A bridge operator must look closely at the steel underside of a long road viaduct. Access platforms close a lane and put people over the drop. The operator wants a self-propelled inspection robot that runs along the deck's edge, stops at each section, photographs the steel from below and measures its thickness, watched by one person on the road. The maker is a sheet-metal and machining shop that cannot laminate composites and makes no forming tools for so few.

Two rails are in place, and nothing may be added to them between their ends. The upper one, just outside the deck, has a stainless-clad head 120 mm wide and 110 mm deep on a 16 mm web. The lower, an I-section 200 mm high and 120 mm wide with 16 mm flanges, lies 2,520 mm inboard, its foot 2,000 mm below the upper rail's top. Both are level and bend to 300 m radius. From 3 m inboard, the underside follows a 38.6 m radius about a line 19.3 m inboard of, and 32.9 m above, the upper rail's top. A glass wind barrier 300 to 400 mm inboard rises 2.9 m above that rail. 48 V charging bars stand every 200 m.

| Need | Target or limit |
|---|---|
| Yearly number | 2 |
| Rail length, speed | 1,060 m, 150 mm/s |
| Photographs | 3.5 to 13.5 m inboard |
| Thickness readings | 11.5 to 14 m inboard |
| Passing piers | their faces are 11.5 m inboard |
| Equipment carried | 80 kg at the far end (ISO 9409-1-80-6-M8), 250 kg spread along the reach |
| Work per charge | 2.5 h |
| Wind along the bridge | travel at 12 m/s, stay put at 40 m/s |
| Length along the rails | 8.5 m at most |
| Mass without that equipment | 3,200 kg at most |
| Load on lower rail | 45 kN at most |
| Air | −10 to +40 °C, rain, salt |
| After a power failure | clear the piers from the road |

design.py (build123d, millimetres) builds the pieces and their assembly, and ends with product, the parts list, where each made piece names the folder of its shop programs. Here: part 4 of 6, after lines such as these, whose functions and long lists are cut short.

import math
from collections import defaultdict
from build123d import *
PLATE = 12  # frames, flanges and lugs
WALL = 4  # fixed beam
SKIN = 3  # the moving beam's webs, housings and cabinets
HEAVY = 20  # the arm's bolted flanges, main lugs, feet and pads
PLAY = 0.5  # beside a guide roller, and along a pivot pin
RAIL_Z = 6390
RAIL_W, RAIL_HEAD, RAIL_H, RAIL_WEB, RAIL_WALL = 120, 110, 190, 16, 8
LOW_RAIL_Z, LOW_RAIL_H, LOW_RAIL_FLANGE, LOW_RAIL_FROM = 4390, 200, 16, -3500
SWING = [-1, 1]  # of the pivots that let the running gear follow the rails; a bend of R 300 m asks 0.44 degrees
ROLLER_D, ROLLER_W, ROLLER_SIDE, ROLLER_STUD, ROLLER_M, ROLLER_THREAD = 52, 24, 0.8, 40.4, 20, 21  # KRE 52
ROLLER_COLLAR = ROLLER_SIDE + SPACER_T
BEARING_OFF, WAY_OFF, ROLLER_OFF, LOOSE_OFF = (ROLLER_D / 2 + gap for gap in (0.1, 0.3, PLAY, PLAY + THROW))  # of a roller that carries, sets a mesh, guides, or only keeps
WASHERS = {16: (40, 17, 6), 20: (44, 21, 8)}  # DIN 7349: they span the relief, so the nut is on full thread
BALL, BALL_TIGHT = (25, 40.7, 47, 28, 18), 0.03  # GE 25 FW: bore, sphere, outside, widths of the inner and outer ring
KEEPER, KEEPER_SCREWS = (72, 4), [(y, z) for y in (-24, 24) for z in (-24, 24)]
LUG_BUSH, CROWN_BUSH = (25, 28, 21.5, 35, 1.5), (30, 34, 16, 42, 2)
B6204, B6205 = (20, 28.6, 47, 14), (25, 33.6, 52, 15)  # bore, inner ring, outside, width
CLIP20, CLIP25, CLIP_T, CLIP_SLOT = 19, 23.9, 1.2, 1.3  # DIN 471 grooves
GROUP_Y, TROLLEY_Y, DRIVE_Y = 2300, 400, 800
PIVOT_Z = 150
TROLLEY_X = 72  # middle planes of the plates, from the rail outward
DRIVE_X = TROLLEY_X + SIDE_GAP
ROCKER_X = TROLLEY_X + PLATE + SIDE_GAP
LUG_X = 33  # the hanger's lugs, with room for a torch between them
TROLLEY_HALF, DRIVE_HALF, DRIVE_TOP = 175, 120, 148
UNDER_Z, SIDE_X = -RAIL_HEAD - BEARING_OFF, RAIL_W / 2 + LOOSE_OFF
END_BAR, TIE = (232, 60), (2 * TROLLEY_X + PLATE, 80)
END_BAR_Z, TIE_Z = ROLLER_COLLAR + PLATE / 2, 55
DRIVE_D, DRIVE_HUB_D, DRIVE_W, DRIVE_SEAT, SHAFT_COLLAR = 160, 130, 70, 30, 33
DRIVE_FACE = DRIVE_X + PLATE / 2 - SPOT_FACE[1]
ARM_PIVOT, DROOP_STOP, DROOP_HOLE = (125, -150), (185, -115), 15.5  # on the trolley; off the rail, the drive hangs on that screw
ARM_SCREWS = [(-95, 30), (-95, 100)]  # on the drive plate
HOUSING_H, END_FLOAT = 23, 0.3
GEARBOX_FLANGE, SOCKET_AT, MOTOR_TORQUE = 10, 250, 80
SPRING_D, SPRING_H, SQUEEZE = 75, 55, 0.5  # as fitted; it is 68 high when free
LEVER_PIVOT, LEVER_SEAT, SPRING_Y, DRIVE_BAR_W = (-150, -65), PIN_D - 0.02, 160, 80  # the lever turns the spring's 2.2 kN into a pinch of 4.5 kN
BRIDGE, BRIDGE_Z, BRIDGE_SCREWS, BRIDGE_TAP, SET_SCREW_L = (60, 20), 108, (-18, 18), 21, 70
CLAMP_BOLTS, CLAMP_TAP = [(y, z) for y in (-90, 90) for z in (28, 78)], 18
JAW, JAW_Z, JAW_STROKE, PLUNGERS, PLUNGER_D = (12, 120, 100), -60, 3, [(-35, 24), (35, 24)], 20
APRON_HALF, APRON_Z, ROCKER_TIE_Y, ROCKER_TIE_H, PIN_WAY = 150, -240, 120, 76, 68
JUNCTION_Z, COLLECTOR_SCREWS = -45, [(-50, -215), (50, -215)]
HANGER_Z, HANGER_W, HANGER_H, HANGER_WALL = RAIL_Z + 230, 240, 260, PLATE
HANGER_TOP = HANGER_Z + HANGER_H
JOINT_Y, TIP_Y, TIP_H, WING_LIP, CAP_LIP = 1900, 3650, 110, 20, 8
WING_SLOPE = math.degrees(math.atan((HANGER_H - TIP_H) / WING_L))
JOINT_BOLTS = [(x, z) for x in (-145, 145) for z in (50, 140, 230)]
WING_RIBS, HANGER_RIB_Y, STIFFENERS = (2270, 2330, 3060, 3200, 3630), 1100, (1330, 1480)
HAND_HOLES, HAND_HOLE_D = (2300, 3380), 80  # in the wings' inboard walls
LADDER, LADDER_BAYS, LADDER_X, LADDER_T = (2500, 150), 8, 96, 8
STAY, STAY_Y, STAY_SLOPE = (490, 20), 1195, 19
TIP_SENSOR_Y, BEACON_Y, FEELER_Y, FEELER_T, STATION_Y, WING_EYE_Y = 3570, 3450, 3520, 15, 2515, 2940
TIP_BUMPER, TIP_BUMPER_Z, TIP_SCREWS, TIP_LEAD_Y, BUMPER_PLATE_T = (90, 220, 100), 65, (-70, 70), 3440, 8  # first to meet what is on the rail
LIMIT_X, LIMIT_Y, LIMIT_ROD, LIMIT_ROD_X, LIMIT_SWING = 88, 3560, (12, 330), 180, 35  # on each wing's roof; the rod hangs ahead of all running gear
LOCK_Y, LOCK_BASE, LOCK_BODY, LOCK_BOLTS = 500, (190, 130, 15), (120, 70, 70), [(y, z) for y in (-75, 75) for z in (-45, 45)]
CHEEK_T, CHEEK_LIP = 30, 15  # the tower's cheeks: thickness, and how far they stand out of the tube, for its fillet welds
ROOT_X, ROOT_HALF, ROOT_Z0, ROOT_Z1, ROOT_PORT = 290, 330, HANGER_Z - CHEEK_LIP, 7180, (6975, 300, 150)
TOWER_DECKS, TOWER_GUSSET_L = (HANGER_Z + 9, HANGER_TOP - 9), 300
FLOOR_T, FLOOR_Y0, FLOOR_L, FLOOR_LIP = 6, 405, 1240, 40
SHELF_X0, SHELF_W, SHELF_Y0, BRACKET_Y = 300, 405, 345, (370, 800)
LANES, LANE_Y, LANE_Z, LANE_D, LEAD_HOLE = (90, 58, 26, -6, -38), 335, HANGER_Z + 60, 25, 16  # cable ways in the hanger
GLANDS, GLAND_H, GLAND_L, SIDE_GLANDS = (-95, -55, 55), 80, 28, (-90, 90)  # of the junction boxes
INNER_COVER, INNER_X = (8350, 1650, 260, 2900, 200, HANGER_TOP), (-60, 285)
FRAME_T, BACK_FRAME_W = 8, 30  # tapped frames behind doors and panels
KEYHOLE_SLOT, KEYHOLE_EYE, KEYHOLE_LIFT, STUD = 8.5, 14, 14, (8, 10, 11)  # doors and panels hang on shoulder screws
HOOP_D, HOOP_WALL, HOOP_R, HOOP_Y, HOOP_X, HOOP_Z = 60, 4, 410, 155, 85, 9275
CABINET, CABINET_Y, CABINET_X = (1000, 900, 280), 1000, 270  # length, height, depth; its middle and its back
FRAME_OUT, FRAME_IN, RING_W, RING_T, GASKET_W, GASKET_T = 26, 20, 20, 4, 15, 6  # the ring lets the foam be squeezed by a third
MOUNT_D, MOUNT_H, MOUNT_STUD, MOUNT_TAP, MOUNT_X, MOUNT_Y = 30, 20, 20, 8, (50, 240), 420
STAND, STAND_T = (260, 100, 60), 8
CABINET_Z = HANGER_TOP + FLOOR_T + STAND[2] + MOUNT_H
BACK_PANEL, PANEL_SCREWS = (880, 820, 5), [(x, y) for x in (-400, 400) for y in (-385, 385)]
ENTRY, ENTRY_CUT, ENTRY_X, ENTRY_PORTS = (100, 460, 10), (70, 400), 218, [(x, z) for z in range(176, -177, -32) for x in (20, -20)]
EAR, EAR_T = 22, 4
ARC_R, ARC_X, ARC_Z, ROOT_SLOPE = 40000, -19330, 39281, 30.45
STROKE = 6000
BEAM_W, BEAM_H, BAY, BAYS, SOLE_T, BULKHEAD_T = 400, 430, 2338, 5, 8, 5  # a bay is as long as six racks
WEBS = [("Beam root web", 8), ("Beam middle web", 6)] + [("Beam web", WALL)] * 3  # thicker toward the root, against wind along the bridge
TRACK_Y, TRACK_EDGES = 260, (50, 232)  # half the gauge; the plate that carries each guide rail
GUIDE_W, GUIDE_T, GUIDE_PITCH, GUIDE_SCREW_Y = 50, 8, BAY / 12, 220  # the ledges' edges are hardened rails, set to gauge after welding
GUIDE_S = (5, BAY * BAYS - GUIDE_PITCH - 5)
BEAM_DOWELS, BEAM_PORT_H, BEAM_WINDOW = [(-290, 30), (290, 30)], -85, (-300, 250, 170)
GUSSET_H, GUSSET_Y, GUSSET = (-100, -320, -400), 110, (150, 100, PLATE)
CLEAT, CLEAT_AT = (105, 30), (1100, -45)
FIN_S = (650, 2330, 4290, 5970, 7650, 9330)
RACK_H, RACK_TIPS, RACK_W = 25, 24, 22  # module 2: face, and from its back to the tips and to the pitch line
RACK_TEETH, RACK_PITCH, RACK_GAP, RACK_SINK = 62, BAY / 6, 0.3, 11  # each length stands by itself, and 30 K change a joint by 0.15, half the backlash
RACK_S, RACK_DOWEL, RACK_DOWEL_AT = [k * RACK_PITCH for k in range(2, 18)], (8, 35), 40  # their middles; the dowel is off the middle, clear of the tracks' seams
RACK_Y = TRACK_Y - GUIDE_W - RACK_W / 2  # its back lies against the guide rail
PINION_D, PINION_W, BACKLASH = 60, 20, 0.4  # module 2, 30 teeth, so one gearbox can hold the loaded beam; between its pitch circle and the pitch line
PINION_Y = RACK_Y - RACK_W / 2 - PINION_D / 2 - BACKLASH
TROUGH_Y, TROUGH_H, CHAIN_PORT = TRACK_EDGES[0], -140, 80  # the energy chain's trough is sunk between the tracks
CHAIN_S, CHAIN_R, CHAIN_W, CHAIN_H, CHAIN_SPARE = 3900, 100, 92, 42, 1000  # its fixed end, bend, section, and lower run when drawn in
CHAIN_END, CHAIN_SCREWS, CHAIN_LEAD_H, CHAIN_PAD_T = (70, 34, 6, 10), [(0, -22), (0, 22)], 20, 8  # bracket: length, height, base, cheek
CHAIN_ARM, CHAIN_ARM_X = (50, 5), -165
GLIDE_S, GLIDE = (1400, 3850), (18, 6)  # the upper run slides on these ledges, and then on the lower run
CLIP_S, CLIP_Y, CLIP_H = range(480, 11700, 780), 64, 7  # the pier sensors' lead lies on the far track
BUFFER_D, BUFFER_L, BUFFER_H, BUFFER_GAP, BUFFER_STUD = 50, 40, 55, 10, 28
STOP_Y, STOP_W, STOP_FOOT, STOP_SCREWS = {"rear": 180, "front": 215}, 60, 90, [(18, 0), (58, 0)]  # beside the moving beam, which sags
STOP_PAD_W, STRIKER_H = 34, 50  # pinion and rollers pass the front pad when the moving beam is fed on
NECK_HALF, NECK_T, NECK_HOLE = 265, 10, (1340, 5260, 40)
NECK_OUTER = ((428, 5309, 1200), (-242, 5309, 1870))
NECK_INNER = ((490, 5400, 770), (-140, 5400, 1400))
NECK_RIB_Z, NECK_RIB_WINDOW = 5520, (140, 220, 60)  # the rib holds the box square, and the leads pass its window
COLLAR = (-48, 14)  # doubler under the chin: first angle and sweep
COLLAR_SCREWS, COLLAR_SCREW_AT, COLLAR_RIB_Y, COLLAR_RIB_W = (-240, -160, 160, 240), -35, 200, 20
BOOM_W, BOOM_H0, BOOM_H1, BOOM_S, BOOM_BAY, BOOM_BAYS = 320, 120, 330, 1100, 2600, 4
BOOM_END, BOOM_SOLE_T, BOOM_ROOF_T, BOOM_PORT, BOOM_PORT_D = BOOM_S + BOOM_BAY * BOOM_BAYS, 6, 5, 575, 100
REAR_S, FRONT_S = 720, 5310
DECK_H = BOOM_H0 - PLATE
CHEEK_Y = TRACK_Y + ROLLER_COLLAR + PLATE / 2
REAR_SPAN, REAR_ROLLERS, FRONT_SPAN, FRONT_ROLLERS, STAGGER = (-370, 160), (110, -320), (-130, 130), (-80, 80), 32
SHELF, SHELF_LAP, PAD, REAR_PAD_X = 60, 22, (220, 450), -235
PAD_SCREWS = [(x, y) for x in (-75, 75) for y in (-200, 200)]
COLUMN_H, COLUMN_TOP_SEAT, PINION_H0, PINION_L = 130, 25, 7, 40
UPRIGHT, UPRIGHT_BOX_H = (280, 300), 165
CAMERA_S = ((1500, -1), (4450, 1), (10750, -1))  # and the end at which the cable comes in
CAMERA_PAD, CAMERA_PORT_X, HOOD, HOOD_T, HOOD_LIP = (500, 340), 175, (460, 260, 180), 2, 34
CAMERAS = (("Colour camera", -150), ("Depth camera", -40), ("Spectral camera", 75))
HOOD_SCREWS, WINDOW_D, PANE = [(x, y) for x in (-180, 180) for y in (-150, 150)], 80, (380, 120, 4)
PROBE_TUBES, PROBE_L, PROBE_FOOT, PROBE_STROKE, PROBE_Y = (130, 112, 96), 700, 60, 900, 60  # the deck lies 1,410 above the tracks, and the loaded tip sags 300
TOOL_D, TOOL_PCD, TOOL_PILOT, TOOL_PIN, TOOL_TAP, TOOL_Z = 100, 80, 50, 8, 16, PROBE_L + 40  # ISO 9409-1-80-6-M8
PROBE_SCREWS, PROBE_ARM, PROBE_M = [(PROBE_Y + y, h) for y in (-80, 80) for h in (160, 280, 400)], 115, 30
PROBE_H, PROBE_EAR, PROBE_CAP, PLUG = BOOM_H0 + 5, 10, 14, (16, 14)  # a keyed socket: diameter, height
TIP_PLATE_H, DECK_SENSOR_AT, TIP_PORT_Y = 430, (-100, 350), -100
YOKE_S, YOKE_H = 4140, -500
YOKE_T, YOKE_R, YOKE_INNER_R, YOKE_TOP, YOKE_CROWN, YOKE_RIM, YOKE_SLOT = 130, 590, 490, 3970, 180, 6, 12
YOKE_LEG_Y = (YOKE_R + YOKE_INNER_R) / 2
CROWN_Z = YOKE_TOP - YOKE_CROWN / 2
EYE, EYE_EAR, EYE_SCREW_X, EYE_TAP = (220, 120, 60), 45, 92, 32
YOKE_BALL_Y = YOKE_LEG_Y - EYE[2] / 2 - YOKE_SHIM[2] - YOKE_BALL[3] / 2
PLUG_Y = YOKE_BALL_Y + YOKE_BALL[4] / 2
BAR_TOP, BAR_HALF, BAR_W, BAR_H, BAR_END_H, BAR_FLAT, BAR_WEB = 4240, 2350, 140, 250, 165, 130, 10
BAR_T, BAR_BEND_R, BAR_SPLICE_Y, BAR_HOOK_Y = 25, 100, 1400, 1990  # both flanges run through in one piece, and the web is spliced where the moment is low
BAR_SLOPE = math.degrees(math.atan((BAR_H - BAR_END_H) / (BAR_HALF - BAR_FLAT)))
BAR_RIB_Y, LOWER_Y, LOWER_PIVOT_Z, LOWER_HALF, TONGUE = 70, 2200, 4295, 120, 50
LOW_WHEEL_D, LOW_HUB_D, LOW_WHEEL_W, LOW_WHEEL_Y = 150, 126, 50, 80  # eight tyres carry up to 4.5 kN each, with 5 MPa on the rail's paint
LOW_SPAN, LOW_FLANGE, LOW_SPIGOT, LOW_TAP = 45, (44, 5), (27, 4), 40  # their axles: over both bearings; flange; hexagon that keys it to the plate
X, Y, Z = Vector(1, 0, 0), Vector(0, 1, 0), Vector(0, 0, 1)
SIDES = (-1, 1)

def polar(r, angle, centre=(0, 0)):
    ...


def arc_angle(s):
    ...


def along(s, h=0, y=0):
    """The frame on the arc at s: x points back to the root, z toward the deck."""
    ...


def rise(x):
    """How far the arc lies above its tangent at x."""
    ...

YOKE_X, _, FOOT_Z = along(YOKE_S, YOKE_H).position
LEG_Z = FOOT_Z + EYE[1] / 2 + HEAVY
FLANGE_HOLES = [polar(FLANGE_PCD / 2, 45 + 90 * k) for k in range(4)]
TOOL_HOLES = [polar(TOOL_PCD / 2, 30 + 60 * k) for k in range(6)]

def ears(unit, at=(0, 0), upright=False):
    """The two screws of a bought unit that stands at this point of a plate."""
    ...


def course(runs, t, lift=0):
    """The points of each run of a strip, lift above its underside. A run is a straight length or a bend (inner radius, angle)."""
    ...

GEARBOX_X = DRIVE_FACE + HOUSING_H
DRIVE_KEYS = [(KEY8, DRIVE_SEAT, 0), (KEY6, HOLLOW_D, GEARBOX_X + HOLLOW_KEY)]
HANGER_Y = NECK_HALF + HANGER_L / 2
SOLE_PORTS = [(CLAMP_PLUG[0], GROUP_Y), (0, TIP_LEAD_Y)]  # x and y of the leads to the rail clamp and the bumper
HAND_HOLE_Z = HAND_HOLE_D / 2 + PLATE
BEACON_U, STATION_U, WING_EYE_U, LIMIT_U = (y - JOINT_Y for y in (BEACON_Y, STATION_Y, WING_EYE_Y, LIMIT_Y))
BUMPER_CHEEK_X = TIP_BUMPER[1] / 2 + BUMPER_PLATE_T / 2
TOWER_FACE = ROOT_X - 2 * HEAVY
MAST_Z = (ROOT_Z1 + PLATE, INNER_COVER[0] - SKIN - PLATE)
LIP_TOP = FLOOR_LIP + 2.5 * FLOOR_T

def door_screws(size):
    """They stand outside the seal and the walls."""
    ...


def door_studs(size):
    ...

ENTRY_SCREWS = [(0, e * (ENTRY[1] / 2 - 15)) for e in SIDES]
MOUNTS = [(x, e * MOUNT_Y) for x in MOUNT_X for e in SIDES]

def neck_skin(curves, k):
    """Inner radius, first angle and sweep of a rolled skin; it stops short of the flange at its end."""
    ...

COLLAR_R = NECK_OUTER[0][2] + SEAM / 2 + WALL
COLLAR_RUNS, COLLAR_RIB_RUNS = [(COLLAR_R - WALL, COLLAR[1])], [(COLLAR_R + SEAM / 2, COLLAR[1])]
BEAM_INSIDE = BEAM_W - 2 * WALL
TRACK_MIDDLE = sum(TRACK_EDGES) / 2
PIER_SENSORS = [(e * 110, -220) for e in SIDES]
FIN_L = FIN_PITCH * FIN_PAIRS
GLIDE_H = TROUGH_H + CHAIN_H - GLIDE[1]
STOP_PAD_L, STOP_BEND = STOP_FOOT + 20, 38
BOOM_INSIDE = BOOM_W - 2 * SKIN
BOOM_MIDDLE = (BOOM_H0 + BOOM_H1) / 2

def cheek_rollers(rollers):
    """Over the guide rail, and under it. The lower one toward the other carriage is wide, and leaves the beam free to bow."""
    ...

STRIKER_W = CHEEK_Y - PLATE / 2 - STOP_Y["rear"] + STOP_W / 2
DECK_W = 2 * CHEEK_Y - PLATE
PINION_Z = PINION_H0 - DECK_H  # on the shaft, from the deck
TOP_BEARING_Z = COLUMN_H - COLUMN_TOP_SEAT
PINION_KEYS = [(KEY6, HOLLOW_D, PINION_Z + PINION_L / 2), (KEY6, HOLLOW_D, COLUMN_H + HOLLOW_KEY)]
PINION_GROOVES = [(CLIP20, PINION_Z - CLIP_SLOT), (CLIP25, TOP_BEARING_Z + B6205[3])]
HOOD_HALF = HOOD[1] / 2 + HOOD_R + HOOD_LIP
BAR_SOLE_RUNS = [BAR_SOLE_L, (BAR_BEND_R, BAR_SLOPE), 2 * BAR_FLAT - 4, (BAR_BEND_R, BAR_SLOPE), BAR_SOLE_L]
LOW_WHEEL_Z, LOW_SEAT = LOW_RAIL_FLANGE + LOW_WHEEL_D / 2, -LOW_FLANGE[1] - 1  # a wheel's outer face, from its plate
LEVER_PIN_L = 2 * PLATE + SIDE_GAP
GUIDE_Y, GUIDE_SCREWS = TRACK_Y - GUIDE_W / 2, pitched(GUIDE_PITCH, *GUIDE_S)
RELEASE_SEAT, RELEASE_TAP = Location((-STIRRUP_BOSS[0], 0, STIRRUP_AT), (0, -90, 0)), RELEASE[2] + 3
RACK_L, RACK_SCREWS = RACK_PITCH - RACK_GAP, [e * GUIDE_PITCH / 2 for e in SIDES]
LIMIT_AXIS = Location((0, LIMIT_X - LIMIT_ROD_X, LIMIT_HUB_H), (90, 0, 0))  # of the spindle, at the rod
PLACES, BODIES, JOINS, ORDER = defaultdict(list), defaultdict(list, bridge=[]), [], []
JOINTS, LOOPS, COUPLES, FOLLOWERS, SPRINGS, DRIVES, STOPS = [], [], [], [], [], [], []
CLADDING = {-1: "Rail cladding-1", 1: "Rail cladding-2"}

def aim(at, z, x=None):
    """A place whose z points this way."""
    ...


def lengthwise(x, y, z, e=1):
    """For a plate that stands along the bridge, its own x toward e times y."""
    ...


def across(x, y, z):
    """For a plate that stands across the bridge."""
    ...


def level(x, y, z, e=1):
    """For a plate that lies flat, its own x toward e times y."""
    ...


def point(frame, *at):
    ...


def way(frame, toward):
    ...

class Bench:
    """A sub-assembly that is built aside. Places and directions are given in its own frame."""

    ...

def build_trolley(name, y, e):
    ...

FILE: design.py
def fit_pinch(drive, e):
    """Spring, levers and set screw. Backed off, the screw frees the wheel; the robot is run on to the rail and towed so."""
    name, pivot, seat = drive.name + " lever", (e * LEVER_PIVOT[0], LEVER_PIVOT[1]), END_BAR_Z + PLATE / 2
    spring = drive.put("Rubber spring", Pos(0, e * SPRING_Y, seat))
    for f in SIDES:
        lever = Bench(f"{name} {f}", drive.frame, name)
        cheek = lever.put("Pinch lever", lengthwise(f * TROLLEY_X, 0, 0, e))
        lever.put("Lever pin", aim((f * (TROLLEY_X - PLATE / 2), *pivot), X * f), X * f, 60, press=[cheek])
        drive.take(lever, [-X * f * (LEVER_PIN_L - PLATE + 2), Y * e * 600])
    drive.put("Spring bridge", lengthwise(0, e * SPRING_Y, BRIDGE_Z), body=name)
    for f in SIDES:
        drive.each("Screw M8x25", lengthwise(f * (TROLLEY_X + PLATE / 2), e * SPRING_Y, BRIDGE_Z, f), [(u, 0) for u in BRIDGE_SCREWS], body=name)
        roller = drive.held_roller((f * (TROLLEY_X + PLATE / 2), 0, UNDER_Z), X * f, Y, name)
    screw = Bench(name + " screw", drive.frame * Pos(0, e * SPRING_Y), name)
    screw.put("Set screw", Pos(0, 0, seat + SPRING_H + SET_SCREW_L))
    screw.put("Thin nut M16", Pos(0, 0, BRIDGE_Z + BRIDGE[1] / 2), -Z, 100)
    drive.take(screw, Z, 100)
    drive.hinge(name, drive.name, (0, *pivot), X * e, range=SWING)
    FOLLOWERS.append({"joint": name, "between": [roller, CLADDING[1]], "toward": 1})
    SPRINGS.append({"copy": spring, "from": [drive.name, point(drive.frame, 0, e * SPRING_Y, seat)], "to": [name, point(drive.frame, 0, e * SPRING_Y, seat + SPRING_H)]})


def build_drive(name, y, e):
    drive, turning = Bench(name, Pos(0, y, RAIL_Z), name), name + " wheel"
    axis, tow = aim((0, 0, DRIVE_D / 2), X, Z), (TROLLEY_Y + ARM_PIVOT[0] - DRIVE_Y, ARM_PIVOT[1])
    bar = drive.put("Drive end bar", Pos(0, e * SPRING_Y, END_BAR_Z) * Rot(0, 0, 90 - 90 * e))
    plates = [drive.put("Drive plate", lengthwise(f * DRIVE_X, 0, 0, f), X * f, weld=[bar]) for f in SIDES]
    drive.put("Tie plate", across(0, -e * (DRIVE_HALF + PLATE / 2), TIE_Z), -Y * e, weld=plates)
    wheel = Bench(turning, drive.frame * axis, turning)
    hub = wheel.put("Drive hub", Location())
    tyre = wheel.put("Drive tyre", Location(), glue=[hub])
    drive.take(wheel, Z)
    keyed = Bench(name + " shaft", wheel.frame, turning)
    shaft = keyed.put("Drive shaft", Location())
    keyed.key(Location(), *DRIVE_KEYS[0], turning)
    drive.take(keyed, -X)
    drive.put("Drive sleeve", axis, X, body=turning)
    for f in SIDES:
        face = aim((f * DRIVE_FACE, 0, DRIVE_D / 2), X * f, Z)
        drive.bearing("Shaft bearing", face, turning, name, shaft=shaft)
        if f > 0:
            drive.key(axis, *DRIVE_KEYS[1], turning)
        drive.put("Bearing housing", face, X * f)
        if f < 0:
            drive.each("Screw M8x35", face, FLANGE_HOLES, HOUSING_H)
        drive.roller((f * SIDE_X, e * SPRING_Y, ROLLER_COLLAR), -Z, Vector(-0.8 * f, 0.6 * e))  # set 0.2 wider than the trolleys', for the bend
        arm = drive.put("Tow arm", lengthwise(f * ROCKER_X, e * tow[0], tow[1], e), X * f)
        drive.each("Bolt M12x25", lengthwise(f * (ROCKER_X + PLATE / 2), 0, 0, f), [(f * e * u, z) for u, z in ARM_SCREWS])
        for u, z in (tow, LEVER_PIVOT):
            drive.bush(arm, (f * (ROCKER_X - PLATE / 2), e * u, z), -X * f, -Z * 200)
    fit_pinch(drive, e)
    motor = drive.gear_motor(axis * Pos(0, 0, GEARBOX_X), 90 * e, turning, "Screw M8x45")
    drive.rolls(turning, tyre, (0, 0, DRIVE_D / 2))
    drive.on_rail(-RAIL_HEAD / 2)
    if not DRIVES:  # 4 x 80 N m on wheels of 160 mm give 4 kN at 150 mm/s, and the wet tyres grip to 4.5 kN; the four motors pull together, and the first is named for all
        force = 4 * MOTOR_TORQUE / (DRIVE_D / 2000)
        DRIVES.append({"joint": "travel", "by": motor, "rated": force, "peak": 1.5 * force, "speed": 150, "brake": True})
    return drive


def fit_rail_clamp(rocker):
    """The two clamps hold 20 kN and the braked tyres 4.5; a gust of 40 m/s along the bridge pushes with 18."""
    names, jaw_x = [f"{rocker.name} {side} jaw" for side in ("inboard", "outboard")], RAIL_W / 2 + JAW_STROKE
    clamp = rocker.copy("Rail clamp", lengthwise(PLATE / 2 - ROCKER_X, 0, 0))
    jaws = [rocker.copy("Clamp jaw", lengthwise(f * jaw_x, 0, 0, f), name) for f, name in zip(SIDES, names)]
    rocker.step([clamp, *jaws], Y, 700)
    rocker.each("Bolt M12x25", lengthwise(-ROCKER_X - PLATE / 2, 0, 0, -1), CLAMP_BOLTS)
    for f, name, jaw in zip(SIDES, names, jaws):
        rocker.slide(name, rocker.name, (f * jaw_x, 0, PLUNGERS[0][1]), -X * f, JAW_STROKE, holds_by=[clamp, jaw])
        STOPS.extend({"joint": name, "at": at, "between": [jaw, other]} for at, other in ((0, clamp), (JAW_STROKE, CLADDING[f])))

def build_carrier_group(end, side):
    name = end + " rocker"
    rocker = Bench(name, Pos(0, side * GROUP_Y, RAIL_Z), name)
    plates = [rocker.put("Rocker plate", lengthwise(-ROCKER_X, 0, 0))]
    rocker.put("Arrest hook", Rot(0, 0, 180) * across(0, 0, 0), X, weld=plates)
    ties = [rocker.put("Rocker tie", across(0, e * ROCKER_TIE_Y, PIVOT_Z), X, weld=plates) for e in SIDES]
    web = rocker.put("Rocker web", lengthwise((BALL[4] - HEAVY) / 2, 0, PIVOT_Z), weld=ties)
    plates.append(rocker.put("Rocker plate", lengthwise(ROCKER_X, 0, 0), X, weld=ties))
    rocker.put("Arrest hook", across(0, 0, 0), -Z, weld=plates[1:])
    face, keeper = lengthwise(ROCKER_X + PLATE / 2, 0, 0), lengthwise(BALL[4] / 2, 0, PIVOT_Z)
    rocker.bearing("Ball", lengthwise(0, 0, PIVOT_Z), "carrier", name, seat=web)
    rocker.put("Ball keeper", keeper * Pos(0, 0, KEEPER[1] / 2), [X * 20, Z * 200])
    rocker.each("Screw M6x16", keeper, KEEPER_SCREWS, KEEPER[1], 150)
    fit_rail_clamp(rocker)
    rocker.put("Collector", face, X)
    rocker.each("Screw M8x20", face, COLLECTOR_SCREWS, 8)
    rocker.unit("Junction box", face * Pos(0, JUNCTION_Z), "Screw M8x16")
    rocker.hinge(name, "carrier", (0, 0, PIVOT_Z), X, type="ball", range={move: SWING for move in ("tilt", "lean", "turn")})
    for e in SIDES:
        label = f"{end} {'outer' if e == side else 'inner'}"
        rocker.hinge(label + " trolley", name, (0, e * TROLLEY_Y, PIVOT_Z), X, range=SWING)
        rocker.take(build_trolley(label + " trolley", side * GROUP_Y + e * TROLLEY_Y, e), -Z, 500)
        rocker.pin("Trolley pin", (0, e * TROLLEY_Y, PIVOT_Z))
        pivot = (e * (TROLLEY_Y + ARM_PIVOT[0]), ARM_PIVOT[1])
        rocker.hinge(label + " drive", label + " trolley", (0, *pivot), X, range=SWING)
        rocker.take(build_drive(label + " drive", side * GROUP_Y + e * DRIVE_Y, e), Y * e, 500)
        for f in SIDES:
            rocker.put("Arm pin", aim((f * (ROCKER_X + PLATE / 2 + PLAY), *pivot), X * f), X * f, 120, label + " trolley")  # its shoulder is drawn against the trolley's plate
            rocker.put("Flange nut M12", aim((f * (TROLLEY_X - PLATE / 2), *pivot), -X * f), [-X * f * 18, -Z * 150], body=label + " trolley")
            rocker.put("Screw M8x12", aim((f * (TROLLEY_X + PLATE / 2), e * (TROLLEY_Y + DROOP_STOP[0]), DROOP_STOP[1]), X * f), X * f, 60, label + " trolley")
    return rocker


def tip_face(e):
    """The back of a tip's bumper."""
    return aim((0, e * (TIP_Y + BUMPER_PLATE_T), RAIL_Z + TIP_BUMPER_Z), Y * e, Z)


def fit_limit_switch(wing, at, e):
    name = ("near" if e < 0 else "far") + " limit rod"
    hub = (at * LIMIT_AXIS).position
    wing.step([wing.copy("Limit switch", at), wing.copy("Limit head", aim(hub, X, -Z), name)], Vector(way(at, Z)), 300)
    wing.each("Screw M6x12", at, ears("Limit switch"), EAR_T, 110)
    rod = wing.put("Limit rod", aim(hub, -Z), -Z, 40, name)
    wing.hinge(name, "carrier", hub, -X * e, range=[0, LIMIT_SWING])
    if e < 0:
        FOLLOWERS.append({"joint": name, "between": [rod, "Trip cam-1"], "toward": -1})


def build_wing(e):
    wing, y, wall = Bench(f"wing {e}"), e * (JOINT_Y + PLATE), HANGER_WALL
    flange = wing.put("Hanger flange", across(0, y - e * PLATE / 2, HANGER_Z))
    sole = wing.put("Wing sole", aim((0, y, HANGER_Z + wall / 2), Z * e, Y * e), Y * e, weld=[flange])
    sides = [wing.put(piece, lengthwise(f * (HANGER_W - wall) / 2, y, HANGER_Z + wall, e), weld=[flange, sole]) for f, piece in zip(SIDES, ("Wing back", "Wing side"))]
    slope = level(0, y, HANGER_TOP - wall, e) * Rot(0, WING_SLOPE, 0)
    wing.put("Wing roof", slope * Pos(0, 0, wall / 2) * Rot(90 - 90 * e, 0, 0), weld=[flange, *sides])
    wing.put("Wing cap", across(0, e * (TIP_Y - wall / 2), HANGER_Z), Y * e, weld=[sole, *sides])
    for f in SIDES:
        wing.put("Hanger lug", lengthwise(f * LUG_X, e * GROUP_Y, RAIL_Z + PIVOT_Z), -Z, weld=[sole])
    for rib_y in WING_RIBS:
        wing.put("Hanger rib", across(HANGER_W / 2, e * rib_y, HANGER_Z + wall), X, weld=[sides[1]])
    wing.put("Feeler bracket", lengthwise(HANGER_W / 2 + WING_LIP + FEELER_T / 2, e * FEELER_Y, HANGER_Z, -e), X, weld=[sole])
    cheeks = [wing.put("Bumper cheek", lengthwise(f * BUMPER_CHEEK_X, e * TIP_Y, HANGER_Z, e), -Z, weld=[sole]) for f in SIDES]
    wing.put("Bumper plate", tip_face(e) * Pos(0, 0, -BUMPER_PLATE_T / 2), Y * e, weld=cheeks)
    for u in GLANDS:
        wing.grommet(aim((HANGER_W / 2, e * (GROUP_Y + u), LANE_Z), X), sides[1])
    for x, port_y in SOLE_PORTS:
        wing.grommet(aim((x, e * port_y, HANGER_Z), -Z), sole)
    for hole_y in HAND_HOLES:
        wing.grommet(aim((-HANGER_W / 2, e * hole_y, HANGER_Z + wall + HAND_HOLE_Z), -X), sides[0], "Hand hole plug")
    wing.unit("Rail sensor", aim((0, e * TIP_SENSOR_Y, HANGER_Z), -Z, -X * e), "Screw M6x12")
    wing.put("Tip bumper", tip_face(e), Y * e)
    wing.nuts("Button screw M6x16", tip_face(e), [(0, u) for u in TIP_SCREWS], BUMPER_PLATE_T)
    wing.unit("Beacon", slope * Pos(BEACON_U, 0, wall), "Screw M6x12")
    wing.unit("Stop station", slope * Pos(STATION_U, 0, wall), "Screw M6x12")
    fit_limit_switch(wing, slope * Pos(LIMIT_U, -e * LIMIT_X, wall) * Rot(0, 0, 90 - 90 * e), e)
    wing.each("Eye bolt", slope, [(WING_EYE_U, 0)], wall)
    return wing


def bolt_joint(bench, face, spots, d, length, t, dowels=(), flange=None, from_below=()):
    """Bolts through two flanges of thickness t that meet at this face, with the heads toward its z. Some nuts may be reached only from below."""
    for x, y in dowels:
        bench.put("Dowel", face * Pos(x, y, -t), Vector(way(face, Z)), 60, press=[flange])
    bench.each(f"Bolt M{d}x{length}", face, spots, t, 80)
    bench.nuts(f"Flange nut M{d}", face, [spot for spot in spots if spot not in from_below], t)
    for spot in from_below:
        bench.put(f"Flange nut M{d}", face * aim((*spot, -t), -Z), [Vector(way(face, -Z)) * 40, -Z * 400])


ROOT_MIDDLE = (ROOT_Z0 + ROOT_Z1) / 2


def build_hanger():
    hanger = Bench("hanger")
    axis = HANGER_Z + HANGER_H / 2
    middle = hanger.put("Hanger tube", across(0, 0, axis))
    cheeks = [hanger.put("Tower cheek", across(0, e * (NECK_HALF - CHEEK_T / 2), HANGER_TOP), Y * e, weld=[middle]) for e in SIDES]
    tubes = [hanger.put("Hanger tube " + end, across(0, e * HANGER_Y, axis), Y * e, weld=[cheek]) for e, end, cheek in zip(SIDES, ("near", "far"), cheeks)]
    decks = [hanger.put("Tower deck", Pos((HANGER_W / 2 + TOWER_FACE) / 2, 0, z), X, weld=[middle, *cheeks]) for z in TOWER_DECKS]
    root = hanger.put("Root plate", lengthwise(TOWER_FACE + HEAVY / 2, 0, ROOT_MIDDLE), X, weld=cheeks + decks)
    cap = hanger.put("Tower cap", Pos(0, 0, ROOT_Z1 + PLATE / 2), weld=[*cheeks, root])
    masts = [hanger.put("Mast", Pos(HOOP_X, e * HOOP_Y, sum(MAST_Z) / 2), weld=[cap]) for e in SIDES]
    hanger.put("Mast cap", Pos(HOOP_X, 0, MAST_Z[1] + PLATE / 2), weld=masts)
    ladder = hanger.put("Hanger ladder", lengthwise(LADDER_X, 0, HANGER_Z), -Z, weld=[middle, *tubes])
    for e, cheek, tube in zip(SIDES, cheeks, tubes):
        hanger.put("Tower gusset", aim((0, e * NECK_HALF, TOWER_DECKS[1]), Z * e, X), weld=[tube, cheek, root])
        hanger.put("Ladder stay", lengthwise(LADDER_X + LADDER_T, e * STAY_Y, HANGER_Z, e), -Z, weld=[ladder])
        hanger.put("Hanger flange", across(0, e * (JOINT_Y - PLATE / 2), HANGER_Z), Y * e, weld=[tube])
        for piece, y in (("Hanger rib", HANGER_RIB_Y), *[("Hanger stiffener", y) for y in STIFFENERS]):
            hanger.put(piece, across(HANGER_W / 2, e * y, HANGER_Z + 15), X, weld=[tube])
        brackets = [hanger.put("Shelf bracket", across(0, e * y, HANGER_TOP), X, 700, weld=[tube]) for y in BRACKET_Y]
        hanger.put("Battery shelf", level(SHELF_X0 + SHELF_W / 2, e * SHELF_Y0, HANGER_TOP, e), X, 700, weld=brackets)
        floor = hanger.put("Floor tray", aim((INNER_X[0] + SKIN, e * (FLOOR_Y0 + FLOOR_L / 2), HANGER_TOP + LIP_TOP), X, -Z), weld=[tube])
        for f in SIDES:
            hanger.put("Cabinet stand", aim((CABINET_X - sum(MOUNT_X) / 2, e * CABINET_Y + f * MOUNT_Y - STAND[1] / 2, HANGER_TOP + FLOOR_T), Y, Z), weld=[floor])
    for e, tube in zip(SIDES, tubes):
        hanger.take(build_wing(e), Y * e)
        bolt_joint(hanger, aim((0, e * JOINT_Y, HANGER_Z), Y * e, -X * e), JOINT_BOLTS, 12, 40, PLATE)
        for x in LANES:
            hanger.grommet(Pos(x, e * LANE_Y, HANGER_TOP), tube)
    lock = lengthwise(-HANGER_W / 2, LOCK_Y, axis, -1)
    hanger.put("Home lock", lock, -X)
    hanger.each("Bolt M12x25", lock, LOCK_BOLTS, LOCK_BASE[2], 150)
    return hanger


def round_neck(r, angle, curve):
    """The place of a rolled skin whose outside starts at this radius and angle."""
    x, z = polar(r, angle, curve[:2])
    return Pos(x, 0, z) * Rot(0, -angle - 90, 0)


def build_neck():
    neck = Bench("neck")
    near = neck.put("Neck side", across(0, NECK_T / 2 - NECK_HALF, 0))
    skins = []
    for piece, curves, k in (("Neck throat", NECK_INNER, 0), ("Neck vault", NECK_INNER, 1), ("Neck chin", NECK_OUTER, 0), ("Neck back", NECK_OUTER, 1)):
        r, start, _ = neck_skin(curves, k)
        skins.append(neck.put(piece, round_neck(r + NECK_T, start, curves[k]), Y, 700, weld=[near] + skins[-1:] * k))
    neck.put("Neck rib", Pos(0, 0, NECK_RIB_Z), Y, 700, weld=[near])
    far = neck.put("Neck side", across(0, NECK_HALF - NECK_T / 2, 0), Y, weld=skins)
    collar = neck.put("Neck collar", round_neck(COLLAR_R, COLLAR[0], NECK_OUTER[0]), X, weld=skins[2:3])
    neck.nuts("Button screw M10x16", round_neck(COLLAR_R, COLLAR_SCREW_AT, NECK_OUTER[0]), [(0, y) for y in COLLAR_SCREWS], 0)
    for e in SIDES:
        neck.put("Collar rib", round_neck(COLLAR_RIB_RUNS[0][0] + WALL, COLLAR[0], NECK_OUTER[0]) * Pos(0, e * COLLAR_RIB_Y), X, weld=[collar])
    neck.put("Root plate", lengthwise(ROOT_X - HEAVY / 2, 0, ROOT_MIDDLE), -X, weld=[near, far])
    neck.put("Beam flange", along(0) * lengthwise(1.5 * HEAVY, 0, 0), Vector(way(along(0), -X)), weld=[near, far])
    return neck


def up(s):
    return Vector(way(along(s), Z))


def outward(s):
    return Vector(way(along(s), -X))


def build_open_box(bench, word, start, bay, inside, h0, sheets, ribs):
    """Sole, webs and bulkheads, bay by bay. sheets: each bay's web and its thickness. ribs: where the bulkheads stand."""
    soles, webs, bulkheads = [], [], []
    for k, (web, t) in enumerate(sheets):
        s = start + k * bay
        soles.append(bench.put(word + " sole", along(s + bay, h0), -up(s), weld=soles[-1:]))
        webs.append([bench.put(web, along(s, 0, e * (inside + t) / 2) * Rot(90, 0, 0), Y * e, weld=[soles[-1]] + [w[n] for w in webs[-1:]]) for n, e in enumerate(SIDES)])
        bulkheads.append([bench.put(word + " bulkhead", along(at) * lengthwise(0, 0, 0), up(at), 600, weld=webs[-1]) for at in ribs if s <= at < s + bay])
    return soles, webs, bulkheads


STOP_REACH = STOP_FOOT + STOP_BEND
STOP_GAP = BUFFER_GAP + BUFFER_L + STOP_REACH
STOP_ENDS = {"rear": (REAR_S - REAR_SPAN[1] - STOP_GAP, 180), "front": (FRONT_S - FRONT_SPAN[0] + STROKE + STOP_GAP, 0)}


def stop_frame(end, e):
    """On a stop's pad, at the bracket's tail, with x toward the carriage."""
    s, turn = STOP_ENDS[end]
    return along(s, HEAVY + rise(STOP_PAD_L), e * STOP_Y[end]) * Rot(0, 0, turn)


def fit_stops(bench, end):
    for e in SIDES:
        stop = Bench(f"{end} stop {e}", stop_frame(end, e))
        stop.put("Stop bracket", Location())
        stop.put("Buffer", aim((STOP_REACH, 0, BUFFER_H), X), X)
        stop.put("Flange nut M10", aim((STOP_REACH - PLATE, 0, BUFFER_H), -X), -X)
        bench.take(stop, Vector(way(stop.frame, Z)))
        bench.each("Bolt M12x30", stop.frame, STOP_SCREWS, PLATE)


CHAIN_SEAT = along(CHAIN_S, TROUGH_H + rise(CHAIN_END[0]) + CHAIN_PAD_T)
CHAIN_TOW = aim((CHAIN_ARM_X, 0, DECK_H - PLATE - CHAIN_ARM[0]), -Z, X)  # on the rear carriage


def weld_trough(beam, bulkheads):
    walls, floors = [], []
    for k in range(BAYS):
        s = k * BAY
        walls.append([beam.put("Trough wall", along(s, 0, e * (TROUGH_Y + WALL / 2)) * Rot(90, 0, 0), up(s), weld=bulkheads[k][-1:] + [w[n] for w in walls[-1:]]) for n, e in enumerate(SIDES)])
        floors.append(beam.put("Trough floor", along(s + BAY, TROUGH_H - SKIN), up(s), weld=walls[-1] + floors[-1:]))
    for n, e in enumerate(SIDES):
        beam.put("Glide ledge", along(GLIDE_S[1], GLIDE_H, e * (TROUGH_Y - GLIDE[0] / 2)), up(sum(GLIDE_S) / 2), weld=[walls[s // BAY][n] for s in GLIDE_S])
    beam.put("Chain pad", CHAIN_SEAT * Pos(0, 0, -CHAIN_PAD_T / 2), up(CHAIN_S), weld=[floors[CHAIN_S // BAY]])
    return walls


def fit_chain_end(bench, face):
    bench.put("Chain end", face, Vector(way(face, Z)))
    bench.each("Screw M6x12", face, CHAIN_SCREWS, CHAIN_END[2], 200)


def fit_racks(beam, tracks):
    """The near ones are turned round."""
    for s in RACK_S:
        for e in SIDES:
            beam.put("Rack", along(s + e * RACK_L / 2, 0, e * RACK_Y) * Rot(0, 0, 90 - 90 * e), up(s))
        for u in RACK_SCREWS:
            beam.each("Screw M6x25", along(s + u, RACK_H - RACK_SINK), [(0, e * RACK_Y) for e in SIDES])
        for e, side in zip(SIDES, tracks):
            at = s - e * RACK_DOWEL_AT
            beam.put("Rack dowel", along(at, RACK_H - RACK_DOWEL[1], e * RACK_Y), up(at), 60, press=[side[int(at // BAY)]])


def build_fixed_beam():
    beam, end, root_y = Bench("fixed beam"), BAY * BAYS, BEAM_INSIDE / 2 + WEBS[0][1]
    soles, webs, bulkheads = build_open_box(beam, "Beam", 0, BAY, BEAM_INSIDE, -BEAM_H, WEBS, sorted([GUSSET[0] - BULKHEAD_T, YOKE_S, *range(BAY // 2, end, BAY // 2)]))
    walls, tracks = weld_trough(beam, bulkheads), [[], []]
    for k in range(BAYS):
        for n, at in enumerate((along(k * BAY, -PLATE, -TRACK_MIDDLE) * Rot(0, 0, 180), along((k + 1) * BAY, -PLATE, TRACK_MIDDLE))):
            tracks[n].append(beam.put("Track", at, up(k * BAY), weld=[walls[k][n], webs[k][n], *tracks[n][-1:]]))
    flange = beam.put("Beam flange", along(0) * lengthwise(HEAVY / 2, 0, 0), -outward(0), weld=[soles[0], *webs[0], tracks[0][0], tracks[1][0]])
    for n, e in enumerate(SIDES):
        for h in GUSSET_H:
            beam.put("Gusset", along(0, h, e * root_y) * Rot(90 - 90 * e, 0, 0), Y * e, weld=[flange, webs[0][n]])
        beam.put("Gusset", along(0, -BEAM_H, e * GUSSET_Y) * Rot(-90, 0, 0), -up(0), weld=[flange, soles[0]])
        beam.put("Beam cleat", along(*CLEAT_AT, e * (root_y + PLATE / 2)) * Rot(90, 0, 0), Y * e, weld=[webs[0][n]])
        for stop_end, track in zip(STOP_ENDS, (tracks[n][0], tracks[n][-1])):
            beam.put("Stop pad", stop_frame(stop_end, e) * Pos(0, 0, -HEAVY / 2), up(STOP_ENDS[stop_end][0]), weld=[track])
    beam.put("Beam cap", along(end) * lengthwise(-4, 0, 0), outward(end), weld=[soles[-1], *webs[-1]])
    for s in FIN_S:
        beam.put("Fin strip", along(s) * Rot(90, 0, 0), -up(s), weld=[soles[(s + FIN_L // 2) // BAY]])
    saddles = [beam.put("Saddle", along(YOKE_S, 0, e * (BEAM_W / 2 - 12)) * Rot(90, 0, 0), -up(YOKE_S), weld=[soles[1]]) for e in SIDES]
    tube = beam.put("Cross tube", across(YOKE_X, 0, FOOT_Z), Y, 1000, weld=saddles)
    plugs = [beam.put("Tube plug", aim((YOKE_X, e * PLUG_Y, FOOT_Z), Y * e), Y * e, weld=[tube]) for e in SIDES]
    for e, plug, rail_at in zip(SIDES, plugs, (along(GUIDE_S[0], 0, -GUIDE_Y) * Rot(0, 0, 180), along(GUIDE_S[1], 0, GUIDE_Y))):
        beam.bearing("Yoke ball", aim((YOKE_X, e * YOKE_BALL_Y, FOOT_Z), Y * e), "yoke", "carrier", seat=plug)
        beam.put("Guide rail", rail_at, up(0))
    for s in GUIDE_SCREWS:
        beam.each("Screw M8x20", along(s, GUIDE_T), [(0, e * GUIDE_SCREW_Y) for e in SIDES])
    fit_racks(beam, tracks)
    for s in CLIP_S:
        beam.put("Cable clip", along(s, 0, CLIP_Y), up(s), 60, glue=[tracks[1][s // BAY]])
    fit_chain_end(beam, CHAIN_SEAT)
    beam.grommet(along(0) * aim((0, 0, BEAM_PORT_H), -X, Z), flange, "Trough gland")
    for y, h in PIER_SENSORS:
        beam.unit("Range sensor", along(end) * aim((-8, y, h), -X, Z * math.copysign(1, y)), "Screw M6x12")
    fit_stops(beam, "rear")
    return beam


def build_carriage(word, s, span, rollers):
    carriage = Bench(word.lower() + " carriage", along(s), "extension")
    deck = carriage.put(word + " deck", Pos(0, 0, DECK_H - PLATE / 2))
    shelves, shelf_h = [x + f * SHELF / 2 for x, f in zip(span, SIDES)], ROLLER_COLLAR + (ROLLER_W + GUIDE_T) / 2
    striker_x = span[1] - PLATE / 2 if word == "Rear" else span[0] + PLATE / 2
    for e in SIDES:
        cheek = carriage.put(word + " cheek", across(0, e * CHEEK_Y, 0), Y * e, weld=[deck])
        carriage.put("Striker", lengthwise(striker_x, e * (DECK_W - STRIKER_W) / 2, DECK_H - PLATE - STRIKER_H / 2), -Z, weld=[deck, cheek])
        for x, f in zip(shelves, SIDES):
            carriage.put("Roller shelf", aim((x, e * (TRACK_Y + WAY_OFF), shelf_h + PLATE / 2), Z * e * f, X * f), Y * e, weld=[cheek])
    if word == "Rear":
        carriage.put("Carriage upright", lengthwise(span[1] - 4, 0, DECK_H), weld=[deck])
        carriage.put("Chain arm", across(CHAIN_ARM_X, 0, DECK_H - PLATE - CHAIN_ARM[0] / 2), -Z, weld=[deck])
        fit_chain_end(carriage, CHAIN_TOW)
    over, under = cheek_rollers(rollers)
    for e in SIDES:
        for x, f in zip(shelves, SIDES):
            carriage.roller((x, e * (TRACK_Y + WAY_OFF), shelf_h), -Z, X * f)
        for x, h in over:
            carriage.roller((x, e * (CHEEK_Y - PLATE / 2), h), -Y * e, X, -Z * 200)
        for x, h in under:
            carriage.held_roller((x, e * (CHEEK_Y + PLATE / 2), h), Y * e, X)
    return carriage


def fit_pinion_drive(carriage, e):
    name = "near pinion" if e < 0 else "far pinion"
    axis = Pos(0, e * PINION_Y, DECK_H)
    column = Bench(name + " column", carriage.frame * axis, "extension")
    housing = column.put("Pinion column", Location())
    lower = column.bearing("Shaft bearing", aim((0, 0, B6205[3]), -Z), name, "extension", seat=housing)
    shaft = column.put("Pinion shaft", Location(), -Z, body=name, press=lower[:1])
    column.bearing("Shaft bearing", Pos(0, 0, TOP_BEARING_Z), name, "extension", seat=housing, shaft=shaft)
    column.put("Circlip 25", Pos(0, 0, PINION_GROOVES[1][1]), body=name)
    for key in PINION_KEYS:
        column.key(Location(), *key, name)
    carriage.take(column, Z)
    carriage.each("Screw M8x25", axis * aim((0, 0, -PLATE), -Z, X), FLANGE_HOLES, 0, 200)
    pinion = carriage.put("Pinion", axis * Pos(0, 0, PINION_Z), -Z, body=name)
    carriage.put("Circlip 20", axis * Pos(0, 0, PINION_Z - CLIP_T), -Z, body=name)
    motor = carriage.gear_motor(axis * Pos(0, 0, COLUMN_H), 0, name, "Screw M8x25")
    carriage.hinge(name, "extension", (0, e * PINION_Y, 0), Z * e)
    COUPLES.append({"follows": name, "drive": "extension", "ratio": (ARC_R - RACK_H / 2) / (PINION_D / 2), "between": [pinion, f"Rack-{(e + 3) // 2}"], "unit": True})
    return motor


def build_hood(name, frame):
    hood = Bench(name, frame, "extension")
    top = hood.put("Camera hood", level(0, -HOOD_HALF, 0))
    for e in SIDES:
        hood.put("Hood end", lengthwise(e * (HOOD[0] + HOOD_T) / 2, 0, 0), X * e, weld=[top])
    hood.put("Camera pane", Pos((CAMERAS[0][1] + CAMERAS[-1][1]) / 2, 0, HOOD[2] - HOOD_T - PANE[2] / 2), -Z, glue=[top])  # on an elastic bead, which is not drawn
    return hood


def camera_frame(s, e):
    """The top of a camera pad."""
    return along(s, BOOM_H1 + rise(CAMERA_PAD[0] / 2) + 8.1) * Rot(0, 0, 90 - 90 * e)


TIP = along(BOOM_END)
TIP_FACE = TIP * lengthwise(-PLATE, 0, 0, -1)
TIP_GLAND = TIP * aim((-PLATE, TIP_PORT_Y, BOOM_MIDDLE), -X, Z)
PROBE_FRAME = TIP * Pos(-PLATE - PROBE_TUBES[0] / 2, PROBE_Y, PROBE_H)
TOOL_FRAME = PROBE_FRAME * Pos(0, 0, TOOL_Z)


def build_moving_beam():
    boom, h = Bench("moving beam", body="extension"), BOOM_H1 - BOOM_ROOF_T
    starts, roofs = range(BOOM_S, BOOM_END, BOOM_BAY), []
    soles, webs, _ = build_open_box(boom, "Boom", BOOM_S, BOOM_BAY, BOOM_INSIDE, BOOM_H0, [("Boom web", SKIN)] * BOOM_BAYS, [*starts[1:], FRONT_S])
    for s, sides, piece, turned_round in zip(starts, webs, ("Boom port roof", "Boom port roof", "Boom roof", "Boom port roof"), (True, True, False, False)):
        roofs.append(boom.put(piece, along(s, h) * Rot(0, 0, 180) if turned_round else along(s + BOOM_BAY, h), up(s + BOOM_BAY / 2), weld=sides + roofs[-1:]))
    tail = boom.put("Boom tail cap", along(BOOM_S) * lengthwise(BULKHEAD_T / 2, 0, BOOM_MIDDLE), -outward(BOOM_S), weld=[soles[0], roofs[0]])
    tip = boom.put("Boom tip plate", TIP * lengthwise(-PLATE / 2, 0, 0), outward(BOOM_END), weld=[soles[-1], roofs[-1]])
    cheeks = [boom.put("Tail cheek", along(REAR_S) * across(0, e * (BOOM_W / 2 + 4), 0), Y * e, weld=[web]) for e, web in zip(SIDES, webs[0])]
    pads = along(REAR_S, BOOM_H0) * Pos(REAR_PAD_X, 0), along(FRONT_S, BOOM_H0)
    for pad, held in zip(pads, (cheeks, soles[1:2])):
        boom.put("Boom pad", pad * Pos(0, 0, -PLATE / 2), Vector(way(pad, -Z)), weld=held)
    seats = [boom.put("Camera pad", camera_frame(s, e) * Pos(0, 0, -4), up(s), weld=[roofs[(s - BOOM_S) // BOOM_BAY]]) for s, e in CAMERA_S]
    boom.grommet(along(BOOM_S) * aim((BULKHEAD_T, 0, BOOM_MIDDLE), X, -Z), tail, "Tail gland")
    boom.grommet(TIP_GLAND, tip, "Tip gland")
    rear = build_carriage("Rear", REAR_S, REAR_SPAN, REAR_ROLLERS)
    motors = [fit_pinion_drive(rear, e) for e in SIDES]
    rear.unit("Carriage box", lengthwise(REAR_SPAN[1], 0, DECK_H + UPRIGHT_BOX_H), "Screw M8x12")
    for pad, carriage in zip(pads, (rear, build_carriage("Front", FRONT_S, FRONT_SPAN, FRONT_ROLLERS))):
        boom.take(carriage, Vector(way(pad, -Z)), 800)
        boom.each("Bolt M12x25", pad, PAD_SCREWS, 0, 300)
    for stirrup in PLACES["Brake stirrup"][-2:]:
        boom.put("Release lever", stirrup * RELEASE_SEAT, outward(REAR_S), 40)
    for (s, e), seat in zip(CAMERA_S, seats):
        pad = camera_frame(s, e)
        boom.grommet(pad * Pos(CAMERA_PORT_X, 0), seat, "Camera gland")
        for camera, x in CAMERAS:
            boom.unit(camera, pad * Pos(x, 0) * Rot(0, 0, 90), "Screw M5x10")
        boom.take(build_hood(f"camera hood {s}", pad), up(s))
        boom.each("Button screw M6x8", pad, HOOD_SCREWS, HOOD_T, 250)
    boom.unit("Range sensor", TIP * aim((-PLATE, *DECK_SENSOR_AT), -X, Z), "Screw M6x12")
    force = 2 * MOTOR_TORQUE / (PINION_D / 2000)
    DRIVES.append({"joint": "extension", "by": motors[0], "rated": round(force * ARC_R / 1000), "peak": round(2 * force * ARC_R / 1000), "speed": arc_angle(59), "brake": True})
    return boom


def fit_probe(bench):
    case, stage, slide = (bench.copy(piece, PROBE_FRAME, body) for piece, body in (("Probe actuator", "extension"), ("Probe stage", "probe stage"), ("Probe slide", "probe")))
    bench.step([case, stage, slide], outward(BOOM_END), 400)
    bench.each("Screw M8x20", TIP_FACE, [(-y, h) for y, h in PROBE_SCREWS], PROBE_EAR, 200, "extension")
    bench.put("Probe plate", TOOL_FRAME * Pos(0, 0, 4), up(BOOM_END), body="probe")
    bench.each("Screw M8x20", TOOL_FRAME, TOOL_HOLES, 8, body="probe")
    bench.put("Probe", TOOL_FRAME * Pos(-PROBE_ARM, 0, 8), up(BOOM_END), body="probe")
    bench.put("Probe nut", TOOL_FRAME * aim((-PROBE_ARM, 0, 0), -Z), -up(BOOM_END), 90, "probe")
    for name, stroke in (("probe", PROBE_STROKE), ("probe stage", PROBE_STROKE / 2)):
        bench.slide(name, "extension", point(TOOL_FRAME, 0, 0, 0), up(BOOM_END), stroke)
    STOPS.extend({"joint": "probe", "at": at, "between": [slide, other]} for at, other in ((0, case), (PROBE_STROKE, stage)))
    COUPLES.append({"follows": "probe stage", "drive": "probe", "ratio": 0.5, "between": [stage, slide], "unit": True})
    DRIVES.append({"joint": "probe", "by": [case, slide], "rated": 1000, "peak": 1500, "speed": 40, "brake": True})


def build_yoke():
    yoke, face = Bench("yoke", Pos(YOKE_X, 0, LEG_Z), "yoke"), (YOKE_T - PLATE) / 2
    arches, rims = [yoke.put("Yoke arch", lengthwise(-face, 0, 0))], []
    for piece, r in (("Yoke inner rim", YOKE_INNER_R + YOKE_RIM), ("Yoke outer rim", YOKE_R)):
        rims += [yoke.put(piece, aim((0, e * r, 0), -Y * e, Z), X, weld=arches) for e in SIDES]
    arches.append(yoke.put("Yoke arch", lengthwise(face, 0, 0), X, weld=rims))
    for e in SIDES:
        yoke.put("Yoke foot", Pos(0, e * YOKE_LEG_Y, -HEAVY / 2), -Z, weld=arches)
    for e, arch in zip(SIDES, arches):
        yoke.bush(arch, (e * (face - PLATE / 2), 0, CROWN_Z - LEG_Z), -X * e, Z * 200, "Crown bush")
        yoke.put("Yoke eye", aim((0, e * (YOKE_LEG_Y + EYE[2] / 2), FOOT_Z - LEG_Z), Y * e, -X * e), -Z)
        yoke.each("Bolt M16x45", Pos(0, e * YOKE_LEG_Y, 0), [(f * EYE_SCREW_X, 0) for f in SIDES])
    yoke.hinge("yoke", "carrier", (0, 0, FOOT_Z - LEG_Z), Y, range=SWING)
    return yoke


def build_lower_wheel(trolley, f, g):
    name = f"{trolley.name} {'inboard' if f < 0 else 'outboard'} wheel {'a' if g < 0 else 'b'}"
    face = aim((f * (TROLLEY_X - PLATE / 2), g * LOW_WHEEL_Y, LOW_WHEEL_Z), X * f, Y)
    wheel = Bench(name, trolley.frame * face * Pos(0, 0, LOW_SEAT), name)
    hub = wheel.put("Lower hub", Location())
    tyre = wheel.put("Lower tyre", Location(), glue=[hub])
    for at in (Pos(0, 0, -B6205[3]), aim((0, 0, B6205[3] - LOW_SPAN), -Z)):
        wheel.bearing("Shaft bearing", at, trolley.body, name, seat=hub)
    wheel.put("Lower axle", Pos(0, 0, -LOW_SEAT), body=trolley.body)
    wheel.put("Circlip 25", Pos(0, 0, -LOW_SPAN - CLIP_T), -Z, body=trolley.body)
    trolley.take(wheel, [-X * f * (LOW_SPIGOT[1] + PLAY), Z * 300])
    trolley.put("Washer M16", face * Pos(0, 0, PLATE), X * f, 60)
    trolley.put("Bolt M16x45", face * Pos(0, 0, PLATE + WASHERS[16][2]), X * f, 80)
    trolley.rolls(name, tyre, (face * Pos(0, 0, LOW_SEAT - LOW_WHEEL_W / 2)).position, "Lower rail-1", ratio=-math.degrees(2 / LOW_WHEEL_D))

def build_lower_trolley(name, e):
    trolley, end = Bench(name, Pos(YOKE_X, e * LOWER_Y, LOW_RAIL_Z), name), e * (LOWER_HALF + END_BAR[1] / 2)
    bar = trolley.put("Lower end bar", Pos(0, end, -END_BAR_Z) * Rot(0, 0, 90 - 90 * e))
    plates = [trolley.put("Lower plate", lengthwise(f * TROLLEY_X, 0, 0), X * f, weld=[bar]) for f in SIDES]
    trolley.put("Tie plate", across(0, -e * (LOWER_HALF + PLATE / 2), -TIE[1] / 2 - 10), -Y * e, weld=plates)
    trolley.roller((TROLLEY_X - PLATE / 2, 0, -ROLLER_OFF), -X, Y, -Z * 200)
    for f in SIDES:
        trolley.roller((f * SIDE_X, end, -ROLLER_COLLAR), Z, Y * e)
        for g in SIDES:
            build_lower_wheel(trolley, f, g)
    trolley.hinge(name, "lower hanger", (0, 0, LOWER_PIVOT_Z - LOW_RAIL_Z), X, range=SWING)
    trolley.on_rail(LOW_RAIL_FLANGE / 2)
    return trolley


def build_lower_hanger():
    bar, crown, pivot = Bench("lower hanger", Pos(YOKE_X, 0, BAR_TOP), "lower hanger"), CROWN_Z - BAR_TOP, LOWER_PIVOT_Z - BAR_TOP
    bar.hinge("lower hanger", "yoke", (0, 0, crown), X, range=SWING)
    top = bar.put("Bar top", across(0, 0, -BAR_T / 2))
    web = bar.put("Bar web", lengthwise(0, 0, 0), -Z, weld=[top])
    ends = [bar.put("Bar end web", lengthwise(0, 0, 0, e), -Z, weld=[top, web]) for e in SIDES]
    (x0, z0), (x1, z1) = course(BAR_SOLE_RUNS, BAR_T)[2]
    sole = bar.put("Bar sole", level(0, 0, -BAR_H) * Rot(0, BAR_SLOPE, 0) * Pos(-(x0 + x1) / 2, 0, -(z0 + z1) / 2), -Z, weld=[web, *ends])
    crown_face, lug_face = YOKE_T / 2 - PLATE - 2 * CROWN_BUSH[4] - PLAY, TROLLEY_X - PLATE / 2 - LUG_BUSH[4] - 1
    bushes = []
    for e, end in zip(SIDES, ends):
        bar.put("Bar cap", across(0, e * (BAR_HALF + PLATE / 2), -BAR_END_H / 2), Y * e, weld=[end, top])
        bar.put("Bar hook", across(0, e * BAR_HOOK_Y, 0), weld=[top])
        for f in SIDES:
            bar.put("Bar rib", across(f * (BAR_W + BAR_WEB) / 4, e * BAR_RIB_Y, -BAR_H / 2), X * f, weld=[web, top, sole])
            lug = bar.put("Bar lug", lengthwise(f * (lug_face - HEAVY / 2), e * LOWER_Y, pivot), weld=[top])
            bushes.append((lug, (f * lug_face, e * LOWER_Y, pivot), X * f, None, "Lug bush"))
        lug = bar.put("Crown lug", lengthwise(e * (crown_face - HEAVY / 2), 0, crown), -Z, weld=[sole])
        bushes.append((lug, (e * crown_face, 0, crown), X * e, None, "Crown bush"))
    for bush in bushes:
        bar.bush(*bush)
    for e, end in zip(SIDES, ("near", "far")):
        bar.take(build_lower_trolley(end + " lower trolley", e), Z)
        bar.pin("Lower pin", (0, e * LOWER_Y, pivot))
    return bar


def build_case(word, frame, size, e, roof_t):
    """A welded cabinet, open toward +x of its frame."""
    length, high, deep = size
    case = Bench(f"{word.lower()} {e}", frame)
    wrap = case.put(word + " wrap", aim((deep, e * length / 2, SKIN + high / 2), -Y * e, -X))
    if word == "Cabinet":
        for z in sorted({z for _, z in PANEL_SCREWS}):
            case.put("Panel rail", lengthwise(SKIN + PLATE / 2, 0, SKIN + high / 2 + z), X, weld=[wrap])
    else:
        case.put("Radio pad", lengthwise(SKIN + FRAME_T / 2, 0, SKIN + high / 2), X, weld=[wrap])
    ends = [case.put(word + " sole", Pos(0, 0, SKIN / 2), -Z, weld=[wrap]), case.put(word + " roof", Pos(0, 0, SKIN + high + roof_t / 2), weld=[wrap])]
    case.put(word + " frame", lengthwise(deep + FRAME_T / 2, 0, SKIN + high / 2), X, weld=[wrap, *ends])
    return case


def door_face(frame, size):
    return frame * lengthwise(size[2] + FRAME_T + RING_T + SKIN, 0, SKIN + size[1] / 2)


def build_door(word, face, name, handles):
    door = Bench(name, face)
    leaf = door.put(word + " door", Pos(0, 0, -SKIN / 2))
    door.put(word + " ring", Pos(0, 0, -SKIN - RING_T / 2), -Z, weld=[leaf])
    for at in handles:
        door.put("Handle", Pos(*at), weld=[leaf])
    door.put(word + " gasket", Pos(0, 0, -SKIN - GASKET_T / 2), -Z, glue=[leaf])
    return door


def hang_door(bench, door, size, *away):
    """Off its seal, up to the keyholes' eyes, and away."""
    bench.each("Shoulder screw", door.frame, door_studs(size), -SKIN - RING_T)
    bench.take(door, [-X * (GASKET_T - RING_T + PLAY), Z * KEYHOLE_LIFT, *away])
    bench.each("Button screw M6x16", door.frame, door_screws(size))


def cabinet_frame(e):
    return Pos(CABINET_X, e * CABINET_Y, CABINET_Z) * Rot(0, 0, 180)


def entry_face(e):
    """In a cabinet's frame, on the wall toward the other one."""
    return aim((ENTRY_X, e * CABINET[0] / 2, SKIN + CABINET[1] / 2), Y * e, X)


def fit_cabinet(robot, word, e):
    frame = cabinet_frame(e)
    case = build_case("Cabinet", frame, CABINET, e, SKIN)
    case.put(word + " gland plate", entry_face(e), Y * e)
    case.each("Screw M5x20", entry_face(e), ENTRY_SCREWS, ENTRY[2])
    case.nuts("Lock nut M5", entry_face(e), ENTRY_SCREWS, SKIN)
    robot.each("Cabinet mount", frame, MOUNTS, -MOUNT_H)
    robot.take(case, Z, 1600)
    robot.each("Screw M8x10", frame, MOUNTS, SKIN)
